We make servo drives and sell them online as axis kits to builders of small packaging and assembly machines.
We need our own 200 W AC servo motor with a 60 mm flange and a 17-bit encoder, to ship with the drive.

1. Volume is 60,000 a year. The cost aim is 60 dollars a motor, without cables.
2. Output: 0.637 N m continuous at 3,000 rpm, 1.91 N m peak, and up to 6,000 rpm.
3. Our drive gives three phases at 200 V, 1.9 A continuous and 5.8 A peak. For the encoder it gives 5 V, 150 mA and one RS-485 pair. It holds the fuses, overload guard and braking.
4. The encoder resolves 131,072 positions a turn. Cogging is at most 2% of rated torque.
5. Rotor inertia is at most 1.5 × 10⁻⁵ kg m².
6. Customers' machines fix the front: a 60 mm square flange, a 50 h7 pilot 3 mm high, and four 5.5 mm holes on a 70 mm circle, reached from behind. The plain 14 h6 shaft ends 30 mm from the mounting face.
7. Pilot and face run true to the shaft within 0.05 mm.
8. Behind the mounting face there is room for 90 mm of length and 66 mm of width. On the cable side, nothing may stand more than 50 mm from the shaft's axis, cables apart.
9. Mass is at most 1.0 kg.
10. The shaft carries 245 N across it, 25 mm from the mounting face, together with 74 N along it, either way.
11. It works bolted to a metal plate, in air up to 40 °C, and is sealed to IP65 except at the shaft's opening.
12. Torn cables cause most returns. A customer must be able to change either cable without opening the sealed motor, and a pull on a cable must not reach its connections.
13. Customers will touch open connections, so static must not damage the encoder. All metal parts of the housing must be earthed.

# The design

**What the drive and the flange settle**

The current is fixed at 1.9 A, so the winding must give at least 0.335 N m per ampere. The shaft, pilot and bolt circle are fixed too. What is left to choose is the rotor's proportions, the way the copper gets in, and how heat, load and earth pass through the housing.

| Choice | Alternative | Why it loses |
|---|---|---|
| Rotor 28.1 mm across, 21 mm long | 36 mm across, 13 mm long, for the same torque | Inertia of the magnet rotor rises from about 0.87 to 1.45 × 10⁻⁵ kg m², and the shaft and bearings take it over the limit |
| 12 teeth, 10 poles | 12 teeth, 8 poles | It cogs 24 times a turn instead of 60, and so more strongly |
| Twelve separate teeth | One-piece core, needle-wound | A 1.5 mm needle needs a lane where the coils now leave 0.4 mm. That costs about a sixth of the turns, and 0.70 N m falls to 0.58 |
| Extruded frame | Die-cast frame | It needs a far dearer die, and 1° of draft over 32.5 mm takes 0.57 mm from a 2.4 mm wall |
| One bearing spacer for all | Graded shims | Each of 60,000 motors would be measured, against the cost aim |
| Glass disc with 512 lines | One magnet and a Hall chip | The chip must split one sine wave into 131,072 parts, the disc only into 256 |
| Plug-in cables | Fixed cables | Cheaper, but a torn cable brings the motor back |

**Torque from 1.9 A**

Each tooth carries 82 turns of 0.45 mm wire, with four coils in series for each phase: 328 turns. I take a gap field of 0.95 T with warm magnets and a winding factor of 0.933:

3 × 328 × 0.933 × 0.95 T × 0.021 m × 0.0143 m × 2.69 A = 0.70 N m.

At 5.8 A the iron saturates. I estimate 2.0 N m before friction, which is a thin margin over 1.91. The saturation must be worked out before release, and the stack lengthened if it costs more. At 6,000 rpm the back EMF is 0.37 × 628 / √3 = 134 V between lines, which leaves a 200 V drive room for the winding's own drop.

The ten magnets sit on the flats of a sintered core and are held by a glass-fibre band. The gap to the 29 mm stator bore is 0.45 mm.

**Getting the heat to the flange**

A phase has about 22 m of wire and 2.4 Ω, so the loss is 3 × 1.9² × 2.4 = 26 W cold and about 34 W at 100 °C. The current density is 12 A/mm², which is high for so small a motor. The winding is therefore potted in heat-conducting epoxy, and the core is shrunk into the aluminium frame. From there the heat passes into the front bracket and the customer's plate.

The shrink fit is 0.09 mm. Aluminium outgrows steel by about 0.05 mm at 100 °C, so 0.04 mm stays, or 0.01 mm with the bore at the top of its H7 limits. The core's outside has no limits yet; they must be set so that some grip stays. A 2 mm key also clocks the core.

**Load 25 mm out on the shaft**

The bearings' centres are 43.5 mm apart, and the load hangs 30.5 mm ahead of the front one. The front bearing carries 245 × 74 / 43.5 = 417 N and the rear one 172 N.

The front is a 6202, bonded in its seat and so held both ways. The rear is a 6001, floating on a wave washer of about 95 N. A rearward thrust of 74 N leaves 21 N of preload, which 0.13 mm more gap at the washer would use up (95 N over 0.6 mm). A forward thrust puts 169 N on the front bearing. With the full side load its equivalent load is about 540 N, and its life is (7,650 / 540)³ million turns, or roughly 16,000 h at 3,000 rpm.

Bending in the C45 shaft peaks under the front bearing at 7,470 N mm / 331 mm³ = 23 MPa. The circlip's groove sees 21 MPa before its notch effect.

**131,072 steps from a disc**

The disc's 512 lines are interpolated 256 times. The disc sits on a turned hub on the shaft's rear end, between an emitter in front of it and a detector under the encoder board. The optical gap is 0.8 mm.

The hub leaves 0.1 mm a side in which the tracks are centred to 0.003 mm before the adhesive is cured. That residue is still worth 0.003 / 14 rad, or 4 to 5 counts. Resolution is 17 bits; absolute accuracy is less.

**A plastic ring between metal sections**

The terminal ring carries the live power socket, so it is an insulator. It also stands under permanent clamping and lines up the rear bearing, which calls for a thermoset that hardly creeps: bakelite. It breaks the earth path, so a spring pin joins frame and rear bracket. A brass tab and screw join the plug's earth to the frame, and the housing screws carry it on to front bracket and cover.

Three spigots line up the sections. Each may have 0.06 mm of play, so the bearings may sit 3 × 0.03 = 0.09 mm out of line, or 7 arc minutes. The four M3 tie screws are therefore tightened under a dial gauge.

**Plugs that a customer can change**

Each plug has two screws and a 1.5 mm gasket. The hood's feet stop on metal when the gasket is at 1.2 mm. A ferrule crimped on each sheath passes a pull to the hood and not to the contacts. The power plug has four contacts at 3.6 mm pitch, with 2.8 mm between them, and its earth makes first. A TVS array, not in the model yet, is to guard the data pair at the board's header.

**Pieces and processes**

| Pieces | Material | Process |
|---|---|---|
| Front and rear bracket, encoder cover, encoder carrier | Aluminium A380 | Die-cast with draft, machined only on fits, seats and screw holes |
| Frame | Aluminium 6063-T6 | Extruded with its keyway, sawn, bored |
| Laminations | Electrical steel M270-35A | Stamped, varnish-bonded |
| Insulators, plug hoods, power cable cradle, gland cap, dust ring | PBT-GF30, in V0 grade but for the dust ring | Injection-moulded |
| Terminal ring | Bakelite | Transfer-moulded; spigot and bore turned in one chucking |
| Shaft | Steel C45 | Turned, ground |
| Rotor core, bearing spacer | Sintered steel | Pressed, sintered |
| Bearing plate; earth tab | Steel DC01; brass C260 | Stamped |
| Disc hub | Aluminium 6061-T6 | Turned |
| Gaskets; cable bushes | Rubber NBR | Die-cut; moulded |
| Boards | FR4 | Etched |

Bearings, magnets, disc, connectors, cables and screws are bought.

**Order of assembly and service**

1. Wind the teeth, close the ring, shrink on the frame, fit the connection board and the terminal ring with its socket, solder, test, and pot last.
2. Fit the rotor in the front bracket, then the stator, rear bearing and rear bracket.
3. Fit the carrier and hub; centre the disc; align the board and store its zero angle.
4. Close the cover, then fit the plugs.

A customer removes only plug screws. A potted stator is replaced whole.

**Check against the brief**

| Need | Verdict |
|---|---|
| 60,000 a year, 60 dollars | Not costed. Extrusion, die-casting, stamping and the single spacer serve it |
| Continuous torque, 3,000 rpm | 0.70 N m calculated; to be tested |
| Peak torque; 6,000 rpm | About 2.0 N m estimated; 134 V back EMF; to be tested |
| Drive's supply | Winding laid out for it; encoder's current to be tested |
| 131,072 positions | 512 × 256 gives them, but the interpolator isn't in the model yet; it must be chosen and tested |
| Cogging | Under 1% expected; to be tested |
| Inertia | About 1.3 × 10⁻⁵ kg m² estimated with the bearings' inner rings; to be tested |
| Flange, pilot, holes, shaft | Met: 60 mm square, pilot 49.975 to 50 mm and 3 mm high, 5.5 mm holes on 70 mm, shaft 13.989 to 14 mm and 30 mm out. The 14 mm seat is the last 25 mm, after a relief groove and a 15 mm shoulder |
| Run-out 0.05 mm | Set to 0.04 mm at assembly; to be tested on every motor |
| Room | Met: 80 mm long (limit 90), just over 60 mm wide with the label (limit 66), 45.2 mm above the axis at the encoder's gland and under 48 mm from it at the corner of the encoder's plug (limit 50) |
| Mass | Met: 0.9 kg (limit 1.0) |
| Shaft loads | Met on stress: 63 MPa at the circlip's groove with a notch factor of 3, against a fatigue limit of about 250 MPa. Preload, with only 21 N to spare, and bearing life are to be tested; first the tolerances of the washer's gap must be added up, and a stronger washer chosen if they exceed 0.13 mm |
| 40 °C | To be tested. The encoder board may reach 80 °C, and there is no temperature sensor, so the drive's overload guard must be set right |
| IP65 | To be tested. The cover gasket's land narrows to 1.4 mm beside the tie screws |
| Cable change | Met: two screws free either plug, and its socket stays glued in the housing |
| Pull on a cable | To be tested |
| Static | To be tested once the array is in the model. It stops short pulses, not a supply wired to the data pair; the 5 V contact needs a guard too |
| Earthed metal | Path provided to each housing part; its resistance, and the brass tab under fault current, to be tested |

design.py (build123d, millimetres) builds the pieces and their assembly, and ends with product, the parts list, where each made piece names the folder of its shop programs. Its other words: bodies: what moves as one, the first standing still; joins: how the copies of a body hold; joints: a tree, each at 0 in the pose drawn; cables: drawn only; order: each copy with the way it comes from, and how far; show: about six seconds of the product at work; stands: false if it is held, hung or bolted down; mounted: what a wall, door or bench holds; in_place: wound, tied or threaded where it sits; yearly: how many are made in a year; spec: the ratings, loads, sizes and flows of such a product; drives: what moves each axis; tools: tool points with their payload; tolerances: datums, sizes and fits that matter, by piece. Part 1 of 3:

FILE: design.py
"""AC servo motor, 200 W, 60 mm flange, with a 17-bit optical encoder.

Pieces that lie on the shaft's axis have z along it, from the flange face toward the tip, and y toward the plugs.
"""
from functools import cache
from math import acos, cos, degrees, hypot, radians, sin, sqrt, tan

from build123d import *


# Body
SIDE, LOBE, RELIEF_R, EDGE_R = 60, 38, 6, 1
Z_FRAME, Z_RING, Z_REAR, Z_GASKET, Z_COVER, Z_END = -10, -42.5, -51.5, -57.2, -58, -80
DRAFT, CORE_DRAFT, STOCK, CAST_R = 1, 3, 0.5, 0.8  # degrees outside and on die cores; machining stock; inside corners of castings
LEAD, SPIGOT_PLAY = 0.3, 0.03  # lead-in chamfers; off the diameter of each spigot
CLEAR = {1.6: 1.9, 2: 2.4, 3: 3.4}
PITCH = {1.6: 0.35, 2: 0.4, 3: 0.5}
LOCK_WASHER, SPRING_WASHER_T = (5.6, 3.1, 1), 0.5  # DIN 7980 M3: outside, bore, thickness; DIN 137 as tightened
TIE_AT, TIE_LENGTH, Z_TIE_SEAT, TIE_NOTCH_R = (16, 26.5), 50, -53.5, 3.3
TIE_WASHER = (5.5, 3.2, 0.45)  # serrated and conical, drawn as tightened
EARTH_PIN_AT, EARTH_PIN, EARTH_PIN_DEPTH = (-11, -27), (2, 16), 4  # ISO 8752: clocks ring and rear bracket, and earths the bracket
COVER_SCREW_AT, COVER_SCREW_LENGTH, Z_COVER_SEAT = (-15.3, 26), 22, -74
GASKET_T, PLUG_GASKET_T = 1, 1.5  # free thicknesses, 50 Shore A; each is squeezed 20% against a hard stop

# Flange of the 60 mm servo frame: pilot 50 h7, four M5 on a 70 circle, shaft 14 h6
FLANGE_T, FLANGE_R, BOLT_CIRCLE, BOLT_HOLE = 6, 4.5, 70, 5.5
PILOT_D, PILOT_H, RECESS_D, Z_RECESS = 49.99, 3, 47.5, -0.3
SHAFT_D, SHAFT_OUT, Z_SHOULDER, TIP_CHAMFER, CENTRE_D = 13.995, 30, 4, 0.5, 2
PILOT_LIMITS, SHAFT_LIMITS = [-0.015, 0.01], [-0.006, 0.005]  # h7 and h6, from the sizes as drawn
Z_PARTING = -1
NECK_BLEND = 0.8
Z_POCKET, Z_TROUGH, TROUGH_R = -3.3, -11.2, (17, 20.4, 25)  # the trough clears the coils' front ends

# Bearings: bore, outside, width, outside of the inner ring
FRONT_BEARING, REAR_BEARING = (15, 35, 11, 21.4), (12, 28, 8, 17.1)
BALL_R, RACE_DEPTH = 2.4, 0.8
K5, H7 = 0.007, 0.01  # mid-tolerance of journals and seats
FRONT_SEAT_D = FRONT_BEARING[1] + 0.02  # H7, with room for retaining compound
WAVE_T, WAVE_SQUEEZE = 0.5, 0.6
Z_LIP, LIP_D, FRONT_SPIGOT_D, Z_FRONT_INSIDE = -FRONT_BEARING[2], 30, 53.4, -12.5
Z_REAR_BEARING, WASHER_GAP, REAR_BOSS_D, REAR_HOLE_D = -45, 1, 34, 13
Z_REAR_SEAT = Z_REAR_BEARING - REAR_BEARING[2] - WASHER_GAP
CLIP_GROOVE_D, CLIP_GROOVE_W = 14.3, 1.1  # DIN 471, 15 mm

# Bearing plate
PLATE_T, PLATE_D, PLATE_HOLE, CROWN_D, CROWN_H, PLATE_BEND = 0.8, 47.2, 16, 30.6, 2.3, 1.6
PLATE_SCREW_R, PLATE_SCREW_LENGTH = 21, 6
PLATE_NIP = 0.03  # one spacer serves for all: the outer ring is bonded against its lip, and the plate backs it up
SPACER_BORE, SPACER_D, SPACER_H = 28.2, 32.6, Z_RECESS + CROWN_H + PLATE_NIP

# Stator: 12 teeth, 82 turns of 0.45 mm wire on each in up to seven layers
TEETH, FIRST_TOOTH, LAYERS, SHEET = 12, 15, 59, 0.35
STATOR_D, STATOR_BORE, Z_STACK = 54, 29, -17.5
SHRINK_FIT = 0.09  # the aluminium frame loses 0.05 of it at 100 C
STACK = 21  # with its bonding varnish; each stack is made up to this within 0.2, by a sheet more or less
SHEET_PITCH, Z_STACK_END = (STACK - SHEET) / (LAYERS - 1), Z_STACK - STACK
TOOTH_W, TIP_W, TIP_X, YOKE_X, ROOT_R = 4, 5.5, 15.4, 23.6, 0.25
TONGUE_R, TONGUE, TONGUE_PLAY = 25.7, (1.3, 0.7, 0.45), 0.03  # root, tip, height
KEY_W, KEY_L, KEY_X, KEY_TOOTH = 2, 12, 26.1, 9  # DIN 6885 A, 2 x 2
PEG_X, PEG_D, PEG_H = 24.7, 1.2, 1.4
LINER_T, LINER_TIP, LINER_YOKE, LINER_LAP = 0.25, 3.8, 6, 1.5
COIL_X, COIL_KNEE, COIL_BUILD, BED_R = (15.8, 23.2), 20.6, (1.75, 3.05), 0.4
BED_W, BED_H = TOOTH_W + 2 * LINER_T, LINER_LAP + BED_R
INNER_CHEEK, CHEEK_R, CHEEK_W, CHEEK_H, PAD_W, PAD_H = (7, 3.6), 25.55, 9.6, 4.6, 2.6, 6
WIRE_D, COIL_PIN_AT, COIL_PIN, COIL_PIN_FOOT = 0.45, (24.35, 2.8), (0.6, 6), 2.1
TOOTH_ANGLES = [FIRST_TOOTH + 360 / TEETH * k for k in range(TEETH)]

# Connection board, earth and terminal ring
LINK_D, LINK_BORE, LINK_T = 51, 35.6, 1.6
Z_LINK = Z_STACK_END - PAD_H
COIL_HOLE, PIN_HOLE, TAB_HOLE = 1, 1.2, 1.5
POWER_POLES, POWER_PITCH, CONTACT_D = 4, 3.6, 0.8  # U, V, W, earth; 2.8 of creepage between neighbours
TAIL_Y, Z_TAIL = 19.3, -47.5
EARTH_R, EARTH_ANGLE, EARTH_SCREW_LENGTH = 29.6, 120, 6
TAB_R, TAB_T, TAB_EYE, TAB_W, TAB_RISE = 23.5, 0.5, 5.6, 1, 4.1
RING_BORE, REAR_SPIGOT_H = 51.4, 1.9
RING_SPIGOT_H = 3.7  # it closes the power plug's screw holes from inside, and stands between the coils' pins and the frame
Z_SOCKET, SOCKET_LEDGE, SOCKET_NECK_W, SOCKET_DEPTH = (Z_RING + Z_REAR) / 2, 1.5, 12.4, 4
Z_POTTING = -48.9

# Rotor: 10 crowned magnets on the flats of its core; with 12 teeth it cogs 60 times a turn, by under 1% of the rated torque
POLES, CORE_BORE, CORE_FLATS, CORE_PRESS = 10, 16, 22, 0.03
MAGNET_W, MAGNET_D, CROWN_R, ROTOR_D, BOND = 7, 27.8, 11, 28.1, 0.05
COLLAR_D, BACK_D, STUB_D, Z_STUB, Z_SHAFT_END = 19, 15.5, 8, -57, -63
RELIEF_W, RELIEF_DEPTH, HUB_PRESS, REAR_CENTRE_D = 1, 0.2, 0.02, 3.6

# Encoder: a glass disc between an emitter and a detector, under a round board
SEAT_D, Z_SEAT = 48.6, -56.3
COVER_PILOT_D, COVER_STOP_D, Z_COVER_PILOT = 50.7, 52.2, -59
REAR_CORED_AT, REAR_CORED_D, Z_REAR_CORED = (24.9, 9.5), 3.6, -54
CARRIER_D, CARRIER_BORE, CARRIER_GAP, Z_CARRIER_TOP, Z_CARRIER_EAR = 49.4, 36.7, 16, -62, -59
CARRIER_PILOT_D, CARRIER_PILOT_H = SEAT_D - SPIGOT_PLAY, 3
CARRIER_RISE, Z_CARRIER_RISE, GRIP_R, GRIP_ANGLES, GRIP_HOLE = (140, 222), -65.5, 21.4, (150, 330), (2, 3)
CARRIER_SCREW_R, CARRIER_SCREW_ANGLES, CARRIER_SCREW_LENGTH = 21.6, (60, 240), 6
POST_R, POST_D, POST_ANGLES, BOARD_SCREW_LENGTH = 20.5, 4, (40, 180, 320), 6
DUST_D, DUST_WALL, Z_DUST_TOP, Z_HOLDER = 36.4, 1.5, -67.8, -65.2
DUST_CREST, DUST_CREST_H = (128, 236), 0.7
DISC_D, DISC_BORE, DISC_T, Z_DISC, TRACK_R = 32, 10, 1, -66, 14
DISC_PLAY = 0.1  # a side: the room in which the disc's tracks are centred
HUB_D, HUB_FLANGE_D, HUB_FLANGE_T, Z_HUB, Z_HUB_END, HUB_SCREW_LENGTH = 12, 19, 1.7, -58.5, -68, 10
EMITTER_D, Z_EMITTER, EMITTER_PINS, Z_FLEX, FLEX_W, FLEX_T = 4.7, -60.3, 2.54, -58.7, 5, 0.2
BOARD_D, BOARD_BORE, BOARD_T, BOARD_FLAT, BOARD_NOTCH = 47, 8, 1.2, 21, 4.4
DETECTOR, OPTICAL_GAP = (5, 8, 2), 0.8  # the light is collimated; the pieces' tolerances and the shaft's end play leave 0.25 of the gap at least
Z_BOARD = Z_DISC - DISC_T - OPTICAL_GAP - DETECTOR[2]
LEAD_SOCKET, LEAD_SOCKET_X, LEAD_GRIP = (3.4, 7, 1.6), 21.5, 2.4
HEADER_AT, HEADER, HEADER_PITCH, HEADER_WAYS = (0, 15.3), (11, 4.4, 3.4), 1.25, 7
HARNESS_BEND, HARNESS_TURN_Y = 2.2, 7

# Encoder cover
COVER_WALL, COVER_BORE, COVER_EDGE_R, COVER_CORE_DRAFT = 2, 51, 1.8, 2
COVER_NOTCH_AT, COVER_NOTCH_R, COVER_POCKET = (-10.5, 22), 4.5, (17, 27.3)

# Plugs: x toward the shaft's tip and z up, from the middle of their seats
FOOT_H = 1.2  # the hoods' feet stop the screws when the gaskets are squeezed to this
Z_POWER, POWER_X, POWER_W, POWER_H = -40.5, (-11, 8.5, 10.5), 17.8, 14
POWER_SHOULDER, POWER_ROOF, POWER_BROW, POWER_WALL = 10.8, 11.6, 9, 1.4
POWER_SEAM, POWER_PANEL, POWER_PANEL_X = 0.15, (2.6, 6, 0.4), -5.6
POWER_SCREW_Y, POWER_SCREW_SEAT, POWER_SCREW_LENGTH = 6.7, 9, 12
POWER_CABLE_D, POWER_CABLE_Z, POWER_CABLE_START = 7, 7.3, 3.4
POWER_FOOT_D, SIGNAL_FOOT_D = 4.1, 3.8
POWER_FERRULE, FERRULE_X, CRIMP = (7.9, 2.4), 3.7, 0.08  # across the crimp's flats, length; what it takes off the sheath
POWER_BUSH, BUSH_GROOVE = (8.6, 2), (7.2, 9.6)
CRADLE_W, CRADLE_SHELF_W = 10.2, 12
POWER_CABLE_BEND, POWER_CABLE_ROLL = (1, 22, 42), 204  # straight length past the hood, radius, degrees; the way it bends
POWER_SHROUD, POWER_SHROUD_X = (5.2, 14.2, 4), Z_SOCKET - Z_POWER
INSERT_GAP = 0.3  # the inserts stop this short of their sockets, so that the screws load only the hoods' feet
SIGNAL_AT, Z_SIGNAL = (8.7, 29.5), -72.4
SIGNAL_L, SIGNAL_W, SIGNAL_H, SIGNAL_WALL = 14, 18, 14.8, 1.3
SIGNAL_SCREW_AT, SIGNAL_SCREW_SEAT, SIGNAL_SCREW_LENGTH = (4.2, -6.2), 11.5, 14
SIGNAL_CABLE_D, SIGNAL_CABLE_AT, SIGNAL_CABLE_START = 5.5, (3.7, 9.9), 9
SIGNAL_CABLE_BEND = (3, 68, 25)
GLAND_D, GLAND_PITCH, GLAND_END = 9, 0.75, 16.5  # M9 x 0.75
CAP_D, CAP_L, CAP_TOP, CAP_FLATS, CAP_FLATS_L = 11.6, 11.2, 2.6, 10.8, 4.5
SIGNAL_FERRULE, FERRULE_FLANGE = (6.1, 3.5), (8.1, 0.5)
SIGNAL_BUSH, BUSH_NOSE = (7.4, 6.9), 0.8  # the cone's two ends; how far it shows
SIGNAL_SHROUD, SIGNAL_BODY, SIGNAL_SKIRT = (5, 8, 3.5), 2.5, 6  # the skirt clears the board however the cover is turned
SIGNAL_DIAGONAL, SIGNAL_EAR_W = 7.6, 4  # across the socket's two cut corners; the ears on which it sits
LABEL = (22, 28, 0.1)

STANDING, HANGING = (Align.CENTER, Align.CENTER, Align.MIN), (Align.CENTER, Align.CENTER, Align.MAX)


def slope(height, angle=DRAFT):
    return abs(height) * tan(radians(angle))


def polar(radius, angle):
    return radius * cos(radians(angle)), radius * sin(radians(angle))


def pinwheel(point):
    """The same place on each of the four lobes."""
    x, y = point
    return [(x, y), (-y, x), (-x, -y), (y, -x)]


def level(z):
    return Plane.XY.offset(z)


TIE_SPOTS, COVER_SPOTS = pinwheel(TIE_AT), pinwheel(COVER_SCREW_AT)
BOLT_SPOTS = pinwheel(polar(BOLT_CIRCLE / 2, 45))
PLATE_SPOTS = [polar(PLATE_SCREW_R, 90 + 120 * k) for k in range(3)]
CARRIER_SPOTS = [polar(CARRIER_SCREW_R, a) for a in CARRIER_SCREW_ANGLES]
POST_SPOTS = [polar(POST_R, a) for a in POST_ANGLES]
GRIP_SPOTS = [polar(GRIP_R, a) for a in GRIP_ANGLES]
CONTACTS = [POWER_PITCH * ((POWER_POLES - 1) / 2 - k) for k in range(POWER_POLES)]
POWER_PIN_SPOTS = [(x, TAIL_Y) for x in CONTACTS]
EARTH_SPOT, TAB_SPOT = polar(EARTH_R, EARTH_ANGLE), polar(TAB_R, EARTH_ANGLE)
COIL_PINS = [(COIL_PIN_AT[0], side * COIL_PIN_AT[1]) for side in (-1, 1)]
COIL_PIN_SPOTS = [tuple(Vector(pin).rotate(Axis.Z, a))[:2] for a in TOOTH_ANGLES for pin in COIL_PINS]
POWER_SCREW_SPOTS = [(0, POWER_SCREW_Y), (0, -POWER_SCREW_Y)]
SIGNAL_SCREW_SPOTS = [SIGNAL_SCREW_AT, (-SIGNAL_SCREW_AT[0], -SIGNAL_SCREW_AT[1])]
POWER_SEAT = Plane((0, SIDE / 2, Z_POWER), x_dir=(0, 0, 1), z_dir=(0, 1, 0))
SIGNAL_SEAT = Plane((*SIGNAL_AT, Z_SIGNAL), x_dir=(0, 0, 1), z_dir=(0, 1, 0))
# Tapped depth of the blind holes: the screw's reach and 1.5 pitches
TIE_THREAD = TIE_LENGTH - TIE_WASHER[2] + Z_TIE_SEAT - Z_FRAME + 0.8
PLATE_THREAD = PLATE_SCREW_LENGTH - PLATE_T + 0.7
EARTH_THREAD = EARTH_SCREW_LENGTH - TAB_T - LOCK_WASHER[2] + 0.8
HUB_THREAD = HUB_SCREW_LENGTH - SPRING_WASHER_T + Z_HUB_END - Z_SHAFT_END + 1.3
POST_THREAD = BOARD_SCREW_LENGTH - SPRING_WASHER_T - BOARD_T + 0.7
SIGNAL_THREAD = SIGNAL_SCREW_LENGTH - SIGNAL_SCREW_SEAT + 0.55


# ---------------------------------------------------------------- shared sketches and features

def lobed(z, inset=0.0, edge=EDGE_R):
    """The body's section: four lobes with relieved corners."""
    with BuildSketch(level(z)) as outline:
        Rectangle(SIDE - 2 * inset, LOBE - 2 * inset)
        Rectangle(LOBE - 2 * inset, SIDE - 2 * inset)
        tips = [v for v in outline.vertices() if max(abs(v.X), abs(v.Y)) > LOBE / 2 + 1]
        fillet(tips, edge - inset)
        fillet([v for v in outline.vertices() if max(abs(v.X), abs(v.Y)) < LOBE / 2 + 1], RELIEF_R + inset)
    return outline.sketch


def half_section(*points):
    """A half section through the axis, from (radius, z) corners."""
    with BuildSketch(Plane.XZ) as section:
        Polygon(*points, align=None)
    return section.sketch


def bent_slots(z, radius, width, ribs, rib):
    """Curved pockets between ribs that stand at the given angles."""
    gap = degrees((rib + width) / 2 / radius)
    with BuildSketch(level(z)) as slots:
        for angle in ribs:
            with BuildLine(mode=Mode.PRIVATE) as middle:
                CenterArc((0, 0), radius, angle + gap, 360 / len(ribs) - 2 * gap)
            SlotArc(middle.wire(), width)
    return slots.sketch


def sector(z, inner, outer, angles):
    """Part of a ring, between two angles."""
    first, last = angles
    with BuildSketch(level(z)) as plan:
        Circle(outer)
        Circle(inner, mode=Mode.SUBTRACT)
        Polygon((0, 0), *[polar(2 * outer, a) for a in (first, (first + last) / 2, last)], align=None, mode=Mode.INTERSECT)
    return plan.sketch


def corner_notches(z, corner, radius):
    """A notch that takes one corner off each lobe."""
    reach, way = 12 + 2 * radius, 1 if corner[0] > 0 else -1
    with BuildSketch(level(z)) as notches:
        with PolarLocations(0, 4):
            with Locations((corner[0] + way * reach / 2, corner[1] + reach / 2)):
                RectangleRounded(reach, reach, radius)
    return notches.sketch


def inside_corners(part):
    """The inside corners that run round the axis."""
    return [e for e in part.edges().filter_by(GeomType.CIRCLE).filter_by(Plane.XY) if e.is_closed and e.is_interior and hypot(*tuple(e.arc_center)[:2]) < 0.01]


def drilled_depth(size, thread):
    """How deep the tap drill's full diameter goes."""
    return thread + 1.5 * PITCH[size] + 0.05


@cache
def tapped_hole(size, thread):
    """A blind tapped hole that goes down from z = 0."""
    core, depth = (size - PITCH[size]) / 2, drilled_depth(size, thread)
    with BuildPart() as hole:
        revolve(half_section((0, 0), (size / 2, 0), (size / 2, -thread), (core, -thread), (core, -depth), (0, -depth - slope(core, 20))))
    return hole.part


def from_behind(z, spots):
    return [Pos(x, y, z) * Rot(180, 0, 0) for x, y in spots]


# ---------------------------------------------------------------- housing

def neck_blends():
    """The blends between the flange's back and the four relieved corners."""
    inset = slope(FLANGE_T + Z_PARTING)
    wall, end = LOBE / 2 - inset, SIDE / 2 - EDGE_R
    with BuildPart() as blends:
        with BuildLine() as foot:
            FilletPolyline((wall, end, -FLANGE_T), (wall, wall, -FLANGE_T), (end, wall, -FLANGE_T), radius=RELIEF_R + inset)
        with BuildSketch(Plane.XZ.offset(-end)):
            with Locations((wall + NECK_BLEND, -FLANGE_T - NECK_BLEND)):
                Rectangle(2 * NECK_BLEND, 2 * NECK_BLEND, align=(Align.MAX, Align.MIN))
                Circle(NECK_BLEND + slope(NECK_BLEND, 2 * DRAFT), mode=Mode.SUBTRACT)
        blend = sweep(path=foot.wire(), mode=Mode.PRIVATE)
        with PolarLocations(0, 4):
            add(blend)
    return blends.part


@cache
def front_casting():
    """The front bracket as it leaves the die."""
    back, inner = Z_FRAME - STOCK, Z_FRONT_INSIDE - STOCK
    pilot, recess, spigot = PILOT_D / 2 + STOCK, RECESS_D / 2 - STOCK, FRONT_SPIGOT_D / 2 + STOCK
    seat, lip = FRONT_BEARING[1] / 2 - 0.3, LIP_D / 2 - STOCK
    with BuildPart() as casting:
        with BuildSketch(level(Z_PARTING)) as flange:
            RectangleRounded(SIDE, SIDE, FLANGE_R)
        extrude(amount=STOCK - Z_PARTING, taper=DRAFT)
        extrude(flange.sketch, amount=-FLANGE_T - Z_PARTING, taper=DRAFT)
        extrude(lobed(-FLANGE_T, slope(FLANGE_T + Z_PARTING)), amount=back + FLANGE_T, taper=DRAFT)
        add(neck_blends())
        revolve(half_section((0, 0), (pilot + 0.1, 0), (pilot, PILOT_H + STOCK), (0, PILOT_H + STOCK)))
        revolve(half_section((0, Z_FRAME), (spigot + 0.1, Z_FRAME), (spigot, inner), (0, inner)))
        revolve(half_section((0, PILOT_H + STOCK), (recess + 0.2, PILOT_H + STOCK), (recess, Z_RECESS + STOCK), (seat, Z_RECESS + STOCK),
                             (seat - 0.55, Z_LIP + STOCK), (lip, Z_LIP + STOCK), (lip - 0.15, inner), (0, inner)), mode=Mode.SUBTRACT)
        start, floor, rim = TROUGH_R
        revolve(half_section((start - STOCK * (floor - start) / (Z_TROUGH - Z_FRONT_INSIDE), inner), (floor, Z_TROUGH), (rim, Z_TROUGH), (rim + 0.2, inner)), mode=Mode.SUBTRACT)
        fillet(inside_corners(casting.part), CAST_R)
        # Pockets keep the walls even; the plate's screws go into the ribs between them
        extrude(bent_slots(inner, 22.6, 4.2, (90, 210, 330), 4.5), amount=Z_POCKET - inner, taper=CORE_DRAFT, mode=Mode.SUBTRACT)
        fillet(casting.edges().filter_by_position(Axis.Z, Z_POCKET - 0.01, Z_POCKET + 0.01).filter_by(Plane.XY).filter_by(GeomType.CIRCLE), CAST_R)
        # Cored holes in the lobes' corners; the tie screws' are drilled out
        for spots, radius, depth in ((COVER_SPOTS, 1.9, 7.5), (TIE_SPOTS, 1.2, 7)):
            with BuildSketch(level(back)):
                with Locations(*spots):
                    Circle(radius)
            extrude(amount=depth, taper=CORE_DRAFT, mode=Mode.SUBTRACT)
            fillet(casting.edges().filter_by_position(Axis.Z, back + depth - 0.01, back + depth + 0.01).filter_by(Plane.XY).filter_by(GeomType.CIRCLE), 0.6)
        with BuildSketch(level(STOCK)):
            with Locations(*BOLT_SPOTS):
                Circle(BOLT_HOLE / 2 - 0.2)
        extrude(amount=-FLANGE_T - STOCK, taper=CORE_DRAFT, mode=Mode.SUBTRACT)
    return casting.part


# Turned faces, from the outside inward
FRONT_FACE = [(SIDE * 0.75, 0), (PILOT_D / 2, 0), (PILOT_D / 2, PILOT_H - LEAD), (PILOT_D / 2 - LEAD, PILOT_H)]
FRONT_BORE = [(RECESS_D / 2, PILOT_H), (RECESS_D / 2, Z_RECESS), (FRONT_SEAT_D / 2 + LEAD, Z_RECESS), (FRONT_SEAT_D / 2, Z_RECESS - LEAD),
              (FRONT_SEAT_D / 2, Z_LIP), (LIP_D / 2, Z_LIP), (LIP_D / 2, Z_FRONT_INSIDE - 1)]
FRONT_BACK = [(SIDE * 0.65, Z_FRAME), ((FRONT_SPIGOT_D - SPIGOT_PLAY) / 2, Z_FRAME), ((FRONT_SPIGOT_D - SPIGOT_PLAY) / 2, Z_FRONT_INSIDE + LEAD),
              ((FRONT_SPIGOT_D - SPIGOT_PLAY) / 2 - LEAD, Z_FRONT_INSIDE)]


def make_front_bracket():
    with BuildPart() as bracket:
        add(front_casting())
        revolve(half_section(*FRONT_FACE, *FRONT_BORE, (0, FRONT_BORE[-1][1]), (0, 5), (FRONT_FACE[0][0], 5)), mode=Mode.SUBTRACT)
        revolve(half_section(*FRONT_BACK, (0, Z_FRONT_INSIDE), (0, -15), (FRONT_BACK[0][0], -15)), mode=Mode.SUBTRACT)
        with Locations(*BOLT_SPOTS):
            Hole(BOLT_HOLE / 2)
        with Locations(*[(x, y, Z_RECESS) for x, y in PLATE_SPOTS]):
            add(tapped_hole(2, PLATE_THREAD), mode=Mode.SUBTRACT)
        with Locations(*from_behind(Z_FRAME, TIE_SPOTS)):
            add(tapped_hole(3, TIE_THREAD), mode=Mode.SUBTRACT)
    return bracket.part


def plate_face(lift, rim):
    """The line of the plate's underside (lift 0) or top (lift PLATE_T), from the axis to the rim."""
    span = 2 * PLATE_BEND + PLATE_T
    angle = degrees(acos(1 - CROWN_H / span))
    foot = CROWN_D / 2 + span * sin(radians(angle))
    with BuildLine() as line:
        Line((0, CROWN_H + lift), (CROWN_D / 2, CROWN_H + lift))
        CenterArc((CROWN_D / 2, CROWN_H - PLATE_BEND), PLATE_BEND + lift, 90, -angle)
        CenterArc((foot, PLATE_BEND + PLATE_T), PLATE_BEND + PLATE_T - lift, 270 - angle, angle)
        Line((foot, lift), (rim, lift))
    return line.edges()


def make_bearing_plate():
    with BuildPart() as plate:
        with BuildSketch(Plane.XZ):
            with BuildLine():
                add(plate_face(0, PLATE_D / 2))
                add(plate_face(PLATE_T, PLATE_D / 2))
                Line((0, CROWN_H), (0, CROWN_H + PLATE_T))
                Line((PLATE_D / 2, 0), (PLATE_D / 2, PLATE_T))
            make_face()
        revolve()
        Hole(PLATE_HOLE / 2)
        with Locations(*PLATE_SPOTS):
            Hole(CLEAR[2] / 2)
    return plate.part


def make_bearing_spacer():
    """Passes the plate's grip to the front bearing's outer ring; its bevel centres it in the crown."""
    with BuildPart() as spacer:
        revolve(half_section((SPACER_BORE / 2, 0), (SPACER_D / 2, 0), (SPACER_D / 2, SPACER_H - 0.4), (SPACER_D / 2 - 0.2, SPACER_H - 0.4),
                             (SPACER_D / 2 - 0.8, SPACER_H), (SPACER_BORE / 2, SPACER_H)))
    return spacer.part


# The core is shrunk in from behind, against the step
FRAME_BORE = [(STATOR_D / 2 + LEAD, Z_RING), (STATOR_D / 2, Z_RING + LEAD), (STATOR_D / 2, Z_STACK), (FRONT_SPIGOT_D / 2, Z_STACK),
              (FRONT_SPIGOT_D / 2, Z_FRAME - LEAD), (FRONT_SPIGOT_D / 2 + LEAD, Z_FRAME)]


def keyway():
    """The extruded groove that clocks the core"""
    with BuildSketch() as groove:
        with PolarLocations(KEY_X + 0.3, 1, TOOTH_ANGLES[KEY_TOOTH]):
            RectangleRounded(2 * KEY_W, KEY_W + 0.1, 0.4)
    return groove.sketch


def make_frame():
    with BuildPart() as frame:
        extrude(lobed(Z_FRAME), amount=Z_RING - Z_FRAME)
        revolve(half_section((0, Z_RING), *FRAME_BORE, (0, Z_FRAME)), mode=Mode.SUBTRACT)
        with Locations(*TIE_SPOTS):
            Hole(CLEAR[3] / 2, depth=SIDE)
        extrude(keyway(), amount=Z_RING, mode=Mode.SUBTRACT)
        with Locations(*from_behind(Z_RING, [EARTH_SPOT])):
            add(tapped_hole(3, EARTH_THREAD), mode=Mode.SUBTRACT)
        with Locations((*EARTH_PIN_AT, Z_RING)):
            Hole(EARTH_PIN[0] / 2, depth=EARTH_PIN_DEPTH)
        with Locations(POWER_SEAT):
            with Locations(*POWER_SCREW_SPOTS):
                Hole(1, depth=6)
    return frame.part


@cache
def socket_window():
    """The closed window for the power socket, with the ledge on which it sits"""
    length, width, _ = POWER_SHROUD
    with BuildPart() as window:
        for across, depth in ((width, SOCKET_LEDGE), (SOCKET_NECK_W, SOCKET_DEPTH + 2.5)):
            with BuildSketch(POWER_SEAT):
                with Locations((POWER_SHROUD_X, 0)):
                    RectangleRounded(length + 0.3, across + 0.3, 0.5)
            extrude(amount=-depth, taper=DRAFT)
    return window.part


@cache
def ring_moulding():
    """The terminal ring as it leaves the mould."""
    stock, nose = 0.3, Z_RING + RING_SPIGOT_H
    with BuildPart() as ring:
        extrude(lobed(Z_RING), amount=Z_REAR - Z_RING, taper=DRAFT)
        # The power plug's seat has no draft, so that it lies level with the frame
        with Locations((0, SIDE / 2, Z_RING)):
            Box(POWER_W + 1, 1, Z_RING - Z_REAR, align=(Align.CENTER, Align.MAX, Align.MAX))
        revolve(half_section((0, Z_RING), (STATOR_D / 2 + stock, Z_RING), (STATOR_D / 2 + stock - 0.05, nose), (0, nose)))
        revolve(half_section((0, nose), (RING_BORE / 2 - stock, nose), (RING_BORE / 2 - stock - 0.2, Z_REAR), (0, Z_REAR)), mode=Mode.SUBTRACT)
        with BuildSketch(level(nose)):
            with Locations(*TIE_SPOTS):
                Circle(CLEAR[3] / 2 + 0.1)
            with Locations(EARTH_PIN_AT):
                Circle(EARTH_PIN[0] / 2 + 0.15)
        extrude(amount=Z_REAR - nose, taper=0.5, mode=Mode.SUBTRACT)
        add(socket_window(), mode=Mode.SUBTRACT)
        # Pocket for the earth screw and its tab
        with BuildSketch(level(nose)):
            SlotCenterPoint(polar(EARTH_R - 3, EARTH_ANGLE), EARTH_SPOT, TAB_EYE + 0.6)
        extrude(amount=-RING_SPIGOT_H - 4.3, taper=DRAFT, mode=Mode.SUBTRACT)
    return ring.part


RING_SPIGOT = [(STATOR_D / 2 + 1, Z_RING), ((STATOR_D - SPIGOT_PLAY) / 2, Z_RING), ((STATOR_D - SPIGOT_PLAY) / 2, Z_RING + RING_SPIGOT_H - LEAD),
               ((STATOR_D - SPIGOT_PLAY) / 2 - LEAD, Z_RING + RING_SPIGOT_H)]


def make_terminal_ring():
    with BuildPart() as ring:
        add(ring_moulding())
        revolve(half_section(*RING_SPIGOT, (RING_SPIGOT[0][0], RING_SPIGOT[-1][1])), mode=Mode.SUBTRACT)
        Hole(RING_BORE / 2, depth=SIDE)
    return ring.part


@cache
def rear_casting():
    """The rear bracket as it leaves the die."""
    front, back, nose, boss = Z_REAR + STOCK, Z_GASKET - STOCK, Z_REAR + REAR_SPIGOT_H + STOCK, Z_REAR_BEARING + STOCK
    spigot, seat, hole = RING_BORE / 2 + STOCK, REAR_BEARING[1] / 2 - 0.3, REAR_HOLE_D / 2 - STOCK
    stop, crest = COVER_STOP_D / 2 + STOCK, Z_COVER_PILOT - STOCK
    with BuildPart() as casting:
        extrude(lobed(front), amount=back - front, taper=DRAFT)
        revolve(half_section((0, front), (spigot + 0.1, front), (spigot, nose), (REAR_BOSS_D / 2, nose), (REAR_BOSS_D / 2 - 0.2, boss), (0, boss)))
        revolve(half_section((0, back), (stop + 0.1, back), (stop, crest), (0, crest)))
        revolve(half_section((0, boss), (seat, boss), (seat - 0.5, Z_REAR_SEAT + STOCK), (hole, Z_REAR_SEAT + STOCK), (hole - 0.2, Z_SEAT - STOCK),
                             (SEAT_D / 2 - STOCK - 0.1, Z_SEAT - STOCK), (SEAT_D / 2 - STOCK, crest), (0, crest)), mode=Mode.SUBTRACT)
        fillet([e for e in inside_corners(casting.part) if e.arc_center.Z < Z_REAR], CAST_R)
        # Pockets round the bearing's boss; the carrier's screws go into two of the ribs
        extrude(bent_slots(nose, 20.4, 6, (60, 150, 240, 330), 4.5), amount=Z_REAR_SEAT - nose, taper=CORE_DRAFT + 1, mode=Mode.SUBTRACT)
        fillet(casting.edges().filter_by_position(Axis.Z, Z_REAR_SEAT - 0.01, Z_REAR_SEAT + 0.01).filter_by(Plane.XY).filter_by(GeomType.CIRCLE), CAST_R)
        notch = (TIE_AT[0] - TIE_NOTCH_R, TIE_AT[1] - TIE_NOTCH_R)
        extrude(corner_notches(back, notch, TIE_NOTCH_R), amount=Z_TIE_SEAT - back, taper=CORE_DRAFT, mode=Mode.SUBTRACT)
        # A blind cored hole beside each cover screw
        with BuildSketch(level(crest)):
            with Locations(*pinwheel(REAR_CORED_AT)):
                Circle(REAR_CORED_D / 2)
        extrude(amount=Z_REAR_CORED - crest, taper=CORE_DRAFT, mode=Mode.SUBTRACT)
    return casting.part


REAR_FRONT = [(SIDE * 0.65, Z_REAR), ((RING_BORE - SPIGOT_PLAY) / 2, Z_REAR), ((RING_BORE - SPIGOT_PLAY) / 2, Z_REAR + REAR_SPIGOT_H - LEAD),
              ((RING_BORE - SPIGOT_PLAY) / 2 - LEAD, Z_REAR + REAR_SPIGOT_H), (REAR_BOSS_D / 2 - 0.5, Z_REAR + REAR_SPIGOT_H), (REAR_BOSS_D / 2 - 0.5, Z_REAR_BEARING)]
REAR_BORE = [((REAR_BEARING[1] + H7) / 2 + LEAD, Z_REAR_BEARING), ((REAR_BEARING[1] + H7) / 2, Z_REAR_BEARING - LEAD), ((REAR_BEARING[1] + H7) / 2, Z_REAR_SEAT),
             (REAR_HOLE_D / 2, Z_REAR_SEAT), (REAR_HOLE_D / 2, Z_GASKET)]
# The gasket's face, the ledge on which the cover stops, and the cover's pilot
REAR_BACK = [(REAR_FRONT[0][0], Z_GASKET), (COVER_STOP_D / 2, Z_GASKET), (COVER_STOP_D / 2, Z_COVER), (COVER_PILOT_D / 2, Z_COVER),
             (COVER_PILOT_D / 2, Z_COVER_PILOT + LEAD), (COVER_PILOT_D / 2 - LEAD, Z_COVER_PILOT)]
REAR_SEAT = [(SEAT_D / 2 + LEAD, Z_COVER_PILOT), (SEAT_D / 2, Z_COVER_PILOT + LEAD), (SEAT_D / 2, Z_SEAT), (REAR_HOLE_D / 2 - 1, Z_SEAT)]


def make_rear_bracket():
    rim = REAR_FRONT[0][0]
    with BuildPart() as bracket:
        add(rear_casting())
        revolve(half_section(*REAR_FRONT, *REAR_BORE, (0, Z_GASKET), (0, Z_RING), (rim, Z_RING)), mode=Mode.SUBTRACT)
        revolve(half_section(*REAR_BACK, *REAR_SEAT, (REAR_SEAT[-1][0], Z_COVER_PILOT - 1), (rim, Z_COVER_PILOT - 1)), mode=Mode.SUBTRACT)
        for spots, diameter in ((TIE_SPOTS, CLEAR[3]), (COVER_SPOTS, 3), (CARRIER_SPOTS, 2)):
            with Locations(*spots):
                Hole(diameter / 2, depth=SIDE)
        with Locations((*EARTH_PIN_AT, Z_REAR)):
            Hole(EARTH_PIN[0] / 2, depth=EARTH_PIN_DEPTH)
    return bracket.part


def make_earth_pin():
    """Slotted spring pin, as fitted."""
    diameter, length = EARTH_PIN
    with BuildPart() as pin:
        Cylinder(diameter / 2, length, align=STANDING)
        chamfer(pin.edges().filter_by(GeomType.CIRCLE), 0.2)
        Hole(diameter / 2 - 0.4)
        Box(diameter, 0.1, length, align=(Align.MIN, Align.CENTER, Align.MIN), mode=Mode.SUBTRACT)
    return pin.part


def make_cover_gasket():
    with BuildPart() as gasket:
        extrude(lobed(0, 0.05, COVER_EDGE_R), amount=GASKET_T)
        Hole(COVER_STOP_D / 2 + 0.2)
        with Locations(*COVER_SPOTS):
            Hole(CLEAR[3] / 2)
    return gasket.part


@cache
def cover_room():
    """What the die's core leaves hollow in the cover."""
    mouth, (width, reach) = Z_COVER + STOCK, COVER_POCKET
    depth = Z_END + COVER_WALL - mouth
    with BuildPart() as room:
        with BuildSketch(level(mouth)):
            Circle(COVER_BORE / 2)
        extrude(amount=depth, taper=COVER_CORE_DRAFT)
        # Pockets thin the three lobes that carry no plug
        with BuildSketch(level(mouth)):
            with PolarLocations(reach - 4, 3, 180, 270):
                RectangleRounded(8, width, 2)
        extrude(amount=depth, taper=COVER_CORE_DRAFT)
        fillet(room.edges().group_by(Axis.Z)[0], CAST_R)
    return room.part


@cache
def signal_seat():
    """The encoder plug's flat seat and the socket's window, which a slide forms."""
    with BuildPart() as slide:
        with BuildSketch(SIGNAL_SEAT):
            with Locations((-2, 2)):
                Rectangle(SIGNAL_L + 4.2, SIGNAL_W + 4.2)
        extrude(amount=2)
        with BuildSketch(SIGNAL_SEAT):
            RectangleRounded(SIGNAL_SHROUD[0] + 0.6, SIGNAL_SHROUD[1] + 0.6, 1.3)
        extrude(amount=-10, taper=CORE_DRAFT)
    return slide.part


@cache
def cover_casting():
    """The encoder cover as it leaves the die."""
    mouth = Z_COVER + STOCK
    with BuildPart() as casting:
        extrude(lobed(mouth, edge=COVER_EDGE_R), amount=Z_END - mouth, taper=DRAFT)
        fillet(casting.edges().group_by(Axis.Z)[0], 0.8)
        extrude(corner_notches(Z_END, COVER_NOTCH_AT, COVER_NOTCH_R), amount=Z_COVER_SEAT - Z_END, taper=2 * DRAFT, mode=Mode.SUBTRACT)
        add(cover_room(), mode=Mode.SUBTRACT)
        add(signal_seat(), mode=Mode.SUBTRACT)
    return casting.part


def make_encoder_cover():
    with BuildPart() as cover:
        add(cover_casting())
        split(bisect_by=level(Z_COVER), keep=Keep.BOTTOM)
        with Locations(*COVER_SPOTS):
            Hole(CLEAR[3] / 2, depth=-Z_END)
        with Locations(SIGNAL_SEAT):
            with Locations(*SIGNAL_SCREW_SPOTS):
                add(tapped_hole(1.6, SIGNAL_THREAD), mode=Mode.SUBTRACT)
    return cover.part


def make_rating_label():
    with BuildPart() as label:
        with BuildSketch():
            RectangleRounded(*LABEL[:2], 1.5)
        extrude(amount=LABEL[2])
    return label.part


# ---------------------------------------------------------------- stator; each tooth points inward along x

def lamination_outline():
    half, outer, bore = 180 / TEETH, (STATOR_D + SHRINK_FIT) / 2, STATOR_BORE / 2
    yoke_y, tip_x = YOKE_X * tan(radians(half)), sqrt(bore**2 - (TIP_W / 2) ** 2)
    flank = [(tip_x, TIP_W / 2), (TIP_X, TIP_W / 2), (TIP_X, TOOTH_W / 2), (YOKE_X, TOOTH_W / 2), (YOKE_X, yoke_y), polar(outer, half)]
    with BuildSketch() as outline:
        with BuildLine():
            Polyline(*flank)
            Polyline(*[(x, -y) for x, y in flank])
            ThreePointArc(polar(outer, half), (outer, 0), polar(outer, -half))
            ThreePointArc(flank[0], (bore, 0), (tip_x, -TIP_W / 2))
        make_face()
        fillet([v for v in outline.vertices() if abs(v.Y) < TIP_W], ROOT_R)
        # An open tongue and groove line the teeth up; the frame closes the joints
        for angle, play, mode in ((half, 0, Mode.ADD), (-half, TONGUE_PLAY, Mode.SUBTRACT)):
            root, tip, height = TONGUE[0] / 2 + play, TONGUE[1] / 2 + play, TONGUE[2] + play
            Polygon((TONGUE_R + root, -0.01), (TONGUE_R + tip, height), (TONGUE_R - tip, height), (TONGUE_R - root, -0.01), align=None, rotation=angle, mode=mode)
        # The winder grips each tooth by this notch, and one tooth takes the key in it
        with Locations((KEY_X + KEY_W / 2, 0)):
            RectangleRounded(KEY_W, KEY_W + BOND, 0.2, mode=Mode.SUBTRACT)
        with Locations((PEG_X, 0)):
            Circle(PEG_D / 2, mode=Mode.SUBTRACT)
    return outline.sketch


def make_lamination():
    with BuildPart() as lamination:
        extrude(lamination_outline(), amount=SHEET)
    return lamination.part


def make_core_key():
    with BuildPart() as key:
        with BuildSketch(Plane.YZ):
            SlotOverall(KEY_L, KEY_W, rotation=90)
        extrude(amount=KEY_W)
        chamfer(key.edges().filter_by(Plane.YZ), 0.2)
    return key.part


def make_slot_liner():
    """A creased paper channel that lines one side of a tooth, and laps the insulator at each end."""
    with BuildPart() as liner:
        with BuildSketch():
            with BuildLine():
                FilletPolyline((TIP_X, LINER_TIP), (TIP_X, TOOTH_W / 2), (YOKE_X, TOOTH_W / 2), (YOKE_X, LINER_YOKE), radius=2 * LINER_T)
                inside = [(TIP_X + LINER_T, LINER_TIP), (TIP_X + LINER_T, BED_W / 2), (YOKE_X - LINER_T, BED_W / 2), (YOKE_X - LINER_T, LINER_YOKE)]
                FilletPolyline(*inside, radius=LINER_T)
                Line((TIP_X, LINER_TIP), inside[0])
                Line((YOKE_X, LINER_YOKE), inside[-1])
            make_face()
        extrude(amount=STACK / 2 + LINER_LAP, both=True)
    return liner.part


@cache
def make_front_insulator():
    """Stands on the stack's end, z = 0, between the liners' ends; the coil lies on its bed between two cheeks."""
    width, height = INNER_CHEEK
    with BuildPart() as insulator:
        with BuildSketch(Plane.YZ.offset(TIP_X - 0.4)) as bed:
            Rectangle(TOOTH_W, BED_H, align=(Align.CENTER, Align.MIN))
            fillet(bed.vertices().group_by(Axis.Y)[-1], BED_R)
        extrude(amount=YOKE_X - TIP_X + 0.8)
        with BuildSketch():
            with Locations((TIP_X, 0)):
                Rectangle(TIP_X - STATOR_BORE / 2, width, align=(Align.MAX, Align.CENTER))
        extrude(amount=height, taper=DRAFT / 2)
        with BuildSketch():
            Circle(CHEEK_R)
            with Locations((YOKE_X, 0)):
                Rectangle(CHEEK_R, CHEEK_W, align=(Align.MIN, Align.CENTER), mode=Mode.INTERSECT)
        extrude(amount=CHEEK_H, taper=DRAFT / 2)
        with BuildSketch():
            with Locations((PEG_X, 0)):
                Circle(PEG_D / 2 - 0.05)
        extrude(amount=-PEG_H, taper=CORE_DRAFT)
    return insulator.part


def make_coil_pin():
    with BuildPart() as pin:
        Cylinder(COIL_PIN[0] / 2, COIL_PIN[1], align=STANDING)
        chamfer(pin.edges().sort_by(Axis.Z)[-1], 0.2)
    return pin.part


ON_INSULATOR = [Pos(x, y, COIL_PIN_FOOT) for x, y in COIL_PINS]


@cache
def make_rear_insulator():
    """Is moulded over the two pins on which the coil's ends are wrapped, and carries the connection board on a pad between them."""
    with BuildPart() as insulator:
        add(make_front_insulator())
        with BuildSketch(level(CHEEK_H)):
            with Locations(((YOKE_X + CHEEK_R) / 2, 0)):
                Rectangle(CHEEK_R - YOKE_X - 0.4, PAD_W)
        extrude(amount=PAD_H - CHEEK_H, taper=DRAFT)
        with Locations(*ON_INSULATOR):
            add(make_coil_pin(), mode=Mode.SUBTRACT)
    return insulator.part


@cache
def coil_envelope():
    """The outside of a coil, about the middle of the stack, with its two ends wrapped twice; its 82 turns are one solid"""
    wrap = -STACK / 2 - CHEEK_H - 0.05
    with BuildPart() as coil:
        for x, build in ((COIL_X[0], COIL_BUILD[0]), (COIL_KNEE, COIL_BUILD[1]), (COIL_X[1], COIL_BUILD[1])):
            with BuildSketch(Plane.YZ.offset(x)):
                RectangleRounded(BED_W + 2 * build, STACK + 2 * (BED_H + build), BED_R + build)
        loft(ruled=True)
        with Locations(*[(x, y, wrap) for x, y in COIL_PINS]):
            Cylinder(COIL_PIN[0] / 2 + WIRE_D, 2 * WIRE_D, align=HANGING)
            with Locations((0, 0, -WIRE_D / 2 - 0.05)):
                Cylinder(WIRE_D / 2, COIL_PIN_AT[0] - COIL_X[1] + 1, rotation=(0, -90, 0), align=STANDING)
    return coil.part


def make_coil():
    with BuildPart() as coil:
        add(coil_envelope())
        with BuildSketch(Plane.YZ):
            RectangleRounded(BED_W, STACK + 2 * BED_H, BED_R)
        extrude(amount=STATOR_D, mode=Mode.SUBTRACT)
        with Locations(*COIL_PINS):
            Hole(COIL_PIN[0] / 2, depth=STACK)
    return coil.part


def make_earth_tab():
    """The eye lies on z = 0; the leg runs along -x and turns up into the connection board."""
    leg = TAB_R - EARTH_R
    with BuildPart() as tab:
        with BuildSketch(Plane.XZ):
            with BuildLine():
                outside = FilletPolyline((-2, 0), (leg - TAB_T / 2, 0), (leg - TAB_T / 2, TAB_RISE), radius=2 * TAB_T)
                inside = FilletPolyline((-2, TAB_T), (leg + TAB_T / 2, TAB_T), (leg + TAB_T / 2, TAB_RISE), radius=TAB_T)
                Line(outside @ 0, inside @ 0)
                Line(outside @ 1, inside @ 1)
            make_face()
        extrude(amount=TAB_W / 2, both=True)
        Cylinder(TAB_EYE / 2, TAB_T, align=STANDING)
        Hole(1.6)
    return tab.part


ON_CORE = [Rot(0, 0, a) for a in TOOTH_ANGLES]
MID_STACK, FRONT_END, REAR_END = Pos(0, 0, Z_STACK - STACK / 2), Pos(0, 0, Z_STACK), Pos(0, 0, Z_STACK_END) * Rot(180, 0, 0)
ON_EARTH = Pos(*EARTH_SPOT, Z_RING) * Rot(0, 0, EARTH_ANGLE) * Rot(180, 0, 0)
ON_SOCKET = POWER_SEAT.location * Pos(POWER_SHROUD_X, 0)

def make_potting():
    """Epoxy, poured from behind round a mandrel: it fills the slots, and buries the coils' ends, the board and every live joint."""
    bore, boss, nose = STATOR_BORE / 2 + 0.05, REAR_BOSS_D / 2, Z_RING + RING_SPIGOT_H
    face, floor = Z_FRONT_INSIDE - 0.2, Z_TROUGH - 0.2
    inner, outer = (BED_W / 2 + build for build in COIL_BUILD)
    flank = [(bore - 2, TIP_W / 2), (TIP_X, TIP_W / 2), (TIP_X, inner), (COIL_X[0], inner), (COIL_KNEE, outer), (YOKE_X - 2 * LINER_T, outer)]
    with BuildPart() as potting:
        with BuildSketch(level(Z_STACK)):
            Circle(YOKE_X - 2 * LINER_T)
            with PolarLocations(0, TEETH, FIRST_TOOTH):
                Polygon(*[(x, -y) for x, y in flank], *flank[::-1], align=None, mode=Mode.SUBTRACT)
        extrude(amount=-STACK)
        revolve(half_section((0, Z_STACK), (FRONT_SPIGOT_D / 2, Z_STACK), (FRONT_SPIGOT_D / 2, face), (TROUGH_R[2] - 0.1, face), (TROUGH_R[2] - 0.6, floor),
                             (TROUGH_R[1], floor), (TROUGH_R[0], face), (0, face)))
        revolve(half_section((0, Z_STACK_END), (STATOR_D / 2, Z_STACK_END), (STATOR_D / 2, nose), (RING_BORE / 2, nose), (RING_BORE / 2, Z_POTTING),
                             (boss, Z_POTTING), (boss, Z_REAR_BEARING + 0.4), (0, Z_REAR_BEARING + 0.4)))
        with Locations((0, SIDE / 2 - SOCKET_DEPTH, Z_POTTING)):
            Box(SOCKET_NECK_W - 0.4, 3, Z_SOCKET + POWER_SHROUD[0] / 2 - Z_POTTING, align=(Align.CENTER, Align.MAX, Align.MIN))
        with BuildSketch(level(Z_STACK + LINER_LAP)):
            with PolarLocations((TIP_X + COIL_X[0]) / 2, TEETH, FIRST_TOOTH):
                Rectangle(COIL_X[0] - TIP_X, 2 * LINER_TIP)
            with PolarLocations((YOKE_X + COIL_X[1]) / 2, TEETH, FIRST_TOOTH):
                Rectangle(YOKE_X - COIL_X[1], 2 * LINER_YOKE)
        extrude(amount=-STACK - 2 * LINER_LAP, mode=Mode.SUBTRACT)
        pins = [(REAR_END * pin, make_coil_pin()) for pin in ON_INSULATOR]
        for place, piece in ((MID_STACK, coil_envelope()), (FRONT_END, make_front_insulator()), (REAR_END, make_rear_insulator()), *pins):
            with Locations(*[tooth * place for tooth in ON_CORE]):
                add(piece, mode=Mode.SUBTRACT)
        with Locations((0, 0, Z_LINK - LINK_T)):
            add(plain_ring(LINK_D, LINK_BORE, LINK_T), mode=Mode.SUBTRACT)
        add([ON_EARTH * make_earth_tab(), ON_SOCKET * make_power_socket()], mode=Mode.SUBTRACT)
        Hole(bore, depth=SIDE)
    return potting.part


def turned_over(spots):
    """Both boards lie with their top side to the rear, so their y is the motor's -y."""
    return [(x, -y) for x, y in spots]


def connection_outline():
    with BuildSketch() as outline:
        Circle(LINK_D / 2)
        Circle(LINK_BORE / 2, mode=Mode.SUBTRACT)
    return outline.sketch


def make_connection_board():
    with BuildPart() as board:
        extrude(connection_outline(), amount=LINK_T)
        for spots, diameter in ((COIL_PIN_SPOTS, COIL_HOLE), (POWER_PIN_SPOTS, PIN_HOLE), ([TAB_SPOT], TAB_HOLE)):
            with Locations(*turned_over(spots)):
                Hole(diameter / 2)
    return board.part


# ---------------------------------------------------------------- rotor

JOURNAL_D, REAR_JOURNAL_D, CORE_SEAT_D = FRONT_BEARING[0] + K5, REAR_BEARING[0] + K5, CORE_BORE + CORE_PRESS
Z_JOURNAL_END = Z_REAR_BEARING - REAR_BEARING[2] - 0.5
# Ground seats: diameter, from, to
SHAFT_SEATS = [(SHAFT_D, Z_SHOULDER, SHAFT_OUT), (JOURNAL_D, Z_LIP, Z_SHOULDER), (CORE_SEAT_D, Z_STACK_END - 1, Z_STACK),
               (REAR_JOURNAL_D, Z_JOURNAL_END, Z_REAR_BEARING), (STUB_D + HUB_PRESS, Z_SHAFT_END, Z_STUB)]
# The circlip's groove and a relief at each ground shoulder: diameter, from, to
SHAFT_GROOVES = [(SHAFT_D - 2 * RELIEF_DEPTH, Z_SHOULDER, Z_SHOULDER + RELIEF_W), (CLIP_GROOVE_D, 0, CLIP_GROOVE_W),
                 (JOURNAL_D - 2 * RELIEF_DEPTH, Z_LIP, Z_LIP + RELIEF_W), (CORE_SEAT_D - 2 * RELIEF_DEPTH, Z_STACK - RELIEF_W, Z_STACK),
                 (REAR_JOURNAL_D - 2 * RELIEF_DEPTH, Z_REAR_BEARING - RELIEF_W, Z_REAR_BEARING), (STUB_D - 2 * RELIEF_DEPTH, Z_STUB - RELIEF_W, Z_STUB)]


def shaft_profiles(stock=0.0):
    """Each end's outline from its tip to the collar, with grinding stock on the seats."""
    out, journal, core, rear, stub = (d / 2 + stock for d, _, _ in SHAFT_SEATS)
    collar, back, neck, tip, lead = COLLAR_D / 2, BACK_D / 2, REAR_BEARING[0] / 2 - 0.5, TIP_CHAMFER + stock, LEAD + stock
    front = [(out - tip, SHAFT_OUT), (out, SHAFT_OUT - tip), (out, Z_SHOULDER), (journal, Z_SHOULDER - LEAD),
             (journal, Z_LIP), (collar - LEAD, Z_LIP), (collar, Z_LIP - LEAD)]
    behind = [(stub - lead, Z_SHAFT_END), (stub, Z_SHAFT_END + lead), (stub, Z_STUB), (neck, Z_STUB), (neck, Z_JOURNAL_END - 1), (rear, Z_JOURNAL_END),
              (rear, Z_REAR_BEARING), (back, Z_REAR_BEARING), (back, Z_STACK_END - 2), (core, Z_STACK_END - 1), (core, Z_STACK), (collar - LEAD, Z_STACK), (collar, Z_STACK + LEAD)]
    return front, behind


def make_shaft():
    front, behind = shaft_profiles()
    with BuildPart() as shaft:
        revolve(half_section((0, SHAFT_OUT - slope(CENTRE_D / 2, 60)), (CENTRE_D / 2, SHAFT_OUT), *front, *behind[::-1],
                             (REAR_CENTRE_D / 2, Z_SHAFT_END), (0, Z_SHAFT_END + slope(REAR_CENTRE_D / 2, 60))))
        for diameter, start, end in SHAFT_GROOVES:
            revolve(half_section((diameter / 2, start), (COLLAR_D, start), (COLLAR_D, end), (diameter / 2, end)), mode=Mode.SUBTRACT)
        with Locations(*from_behind(Z_SHAFT_END, [(0, 0)])):
            add(tapped_hole(3, HUB_THREAD), mode=Mode.SUBTRACT)
    return shaft.part


def core_outline():
    with BuildSketch() as outline:
        RegularPolygon(CORE_FLATS / 2, POLES, major_radius=False, rotation=180 / POLES)
        fillet(outline.vertices(), 0.5)
    return outline.sketch


def make_rotor_core():
    """Its flats space the magnets and take their torque."""
    with BuildPart() as core:
        extrude(core_outline(), amount=STACK)
        Hole(CORE_BORE / 2)
        chamfer(core.faces().sort_by(Axis.Z)[-1].inner_wires()[0].edges(), LEAD)
    return core.part


def magnet_outline():
    with BuildSketch() as outline:
        with Locations((MAGNET_D / 2 - CROWN_R, 0)):
            Circle(CROWN_R)
        with Locations((CORE_FLATS / 2 + BOND, 0)):
            Rectangle(MAGNET_D, MAGNET_W, align=(Align.MIN, Align.CENTER), mode=Mode.INTERSECT)
    return outline.sketch


def make_magnet():
    with BuildPart() as magnet:
        extrude(magnet_outline(), amount=STACK)
    return magnet.part


def plain_ring(outside, bore, height):
    with BuildPart() as ring:
        Cylinder(outside / 2, height, align=STANDING)
        Hole(bore / 2)
    return ring.part


def make_rotor_band():
    """Wound wet over the magnets; its resin fills the valleys between their crowns."""
    with BuildPart() as band:
        with BuildSketch():
            Circle(ROTOR_D / 2)
            Circle(MAGNET_D / 2 - 0.3, mode=Mode.SUBTRACT)
            with PolarLocations(0, POLES):
                add(magnet_outline(), mode=Mode.SUBTRACT)
        extrude(amount=STACK)
    return band.part


def make_inner_ring(bearing):
    bore, _, width, outside = bearing
    with BuildPart() as ring:
        add(plain_ring(outside, bore, width))
        with Locations((0, 0, width / 2)):
            Torus(outside / 2 + BALL_R - RACE_DEPTH, BALL_R + 0.02, mode=Mode.SUBTRACT)
    return ring.part


def make_outer_ring(bearing):
    """With its seals and its row of balls, which runs in the inner ring's raceway"""
    _, outside, width, inner = bearing
    with BuildPart() as ring:
        add(plain_ring(outside, inner + 0.1, width))
        chamfer(ring.edges().filter_by(GeomType.CIRCLE).group_by(SortBy.RADIUS)[-1], 0.3)
        with Locations((0, 0, width / 2)):
            Torus(inner / 2 + BALL_R - RACE_DEPTH, BALL_R)
    return ring.part


def make_circlip():
    with BuildPart() as clip:
        with BuildSketch():
            with Locations((0, -0.4)):
                Circle(9)
            with Locations((-2.2, 9), (2.2, 9)):
                Circle(1.7)
                Circle(0.85, mode=Mode.SUBTRACT)
            Circle(CLIP_GROOVE_D / 2, mode=Mode.SUBTRACT)
            Rectangle(1.4, 12, align=(Align.CENTER, Align.MIN), mode=Mode.SUBTRACT)
        extrude(amount=1)
    return clip.part


def make_wave_washer():
    """Three waves, drawn at their free height, 0.6 more than their gap: they preload the bearings with 95 N, above the rated thrust."""
    thickness, swing = WAVE_T, (WASHER_GAP + WAVE_SQUEEZE - WAVE_T) / 2
    with BuildPart() as washer:
        with BuildLine(mode=Mode.PRIVATE):
            rims = [Spline(*[(*polar(radius, a), swing * cos(radians(3 * a)) - thickness / 2) for a in range(0, 360, 15)], periodic=True) for radius in (11.3, 13.7)]
        add(Solid.extrude(Face.make_surface_from_curves(rims[0].edge(), rims[1].edge()), (0, 0, thickness)))
    return washer.part


# ---------------------------------------------------------------- encoder

HUB_FRONT = [(HUB_D / 2 - LEAD, Z_HUB), (HUB_D / 2, Z_HUB - LEAD), (HUB_D / 2, Z_DISC + HUB_FLANGE_T), (HUB_FLANGE_D / 2, Z_DISC + HUB_FLANGE_T), (HUB_FLANGE_D / 2, Z_DISC)]
HUB_BACK = [(DISC_BORE / 2 - DISC_PLAY - LEAD, Z_HUB_END), (DISC_BORE / 2 - DISC_PLAY, Z_HUB_END + LEAD), (DISC_BORE / 2 - DISC_PLAY, Z_DISC)]
HUB_BORE = [(STUB_D / 2 + LEAD, Z_HUB), (STUB_D / 2, Z_HUB - LEAD), (STUB_D / 2, Z_SHAFT_END), (CLEAR[3] / 2, Z_SHAFT_END)]


def make_disc_hub():
    with BuildPart() as hub:
        revolve(half_section(*HUB_FRONT, *HUB_BACK[::-1], (CLEAR[3] / 2, Z_HUB_END), *HUB_BORE[::-1]))
    return hub.part


def make_code_disc():
    return plain_ring(DISC_D, DISC_BORE, DISC_T)
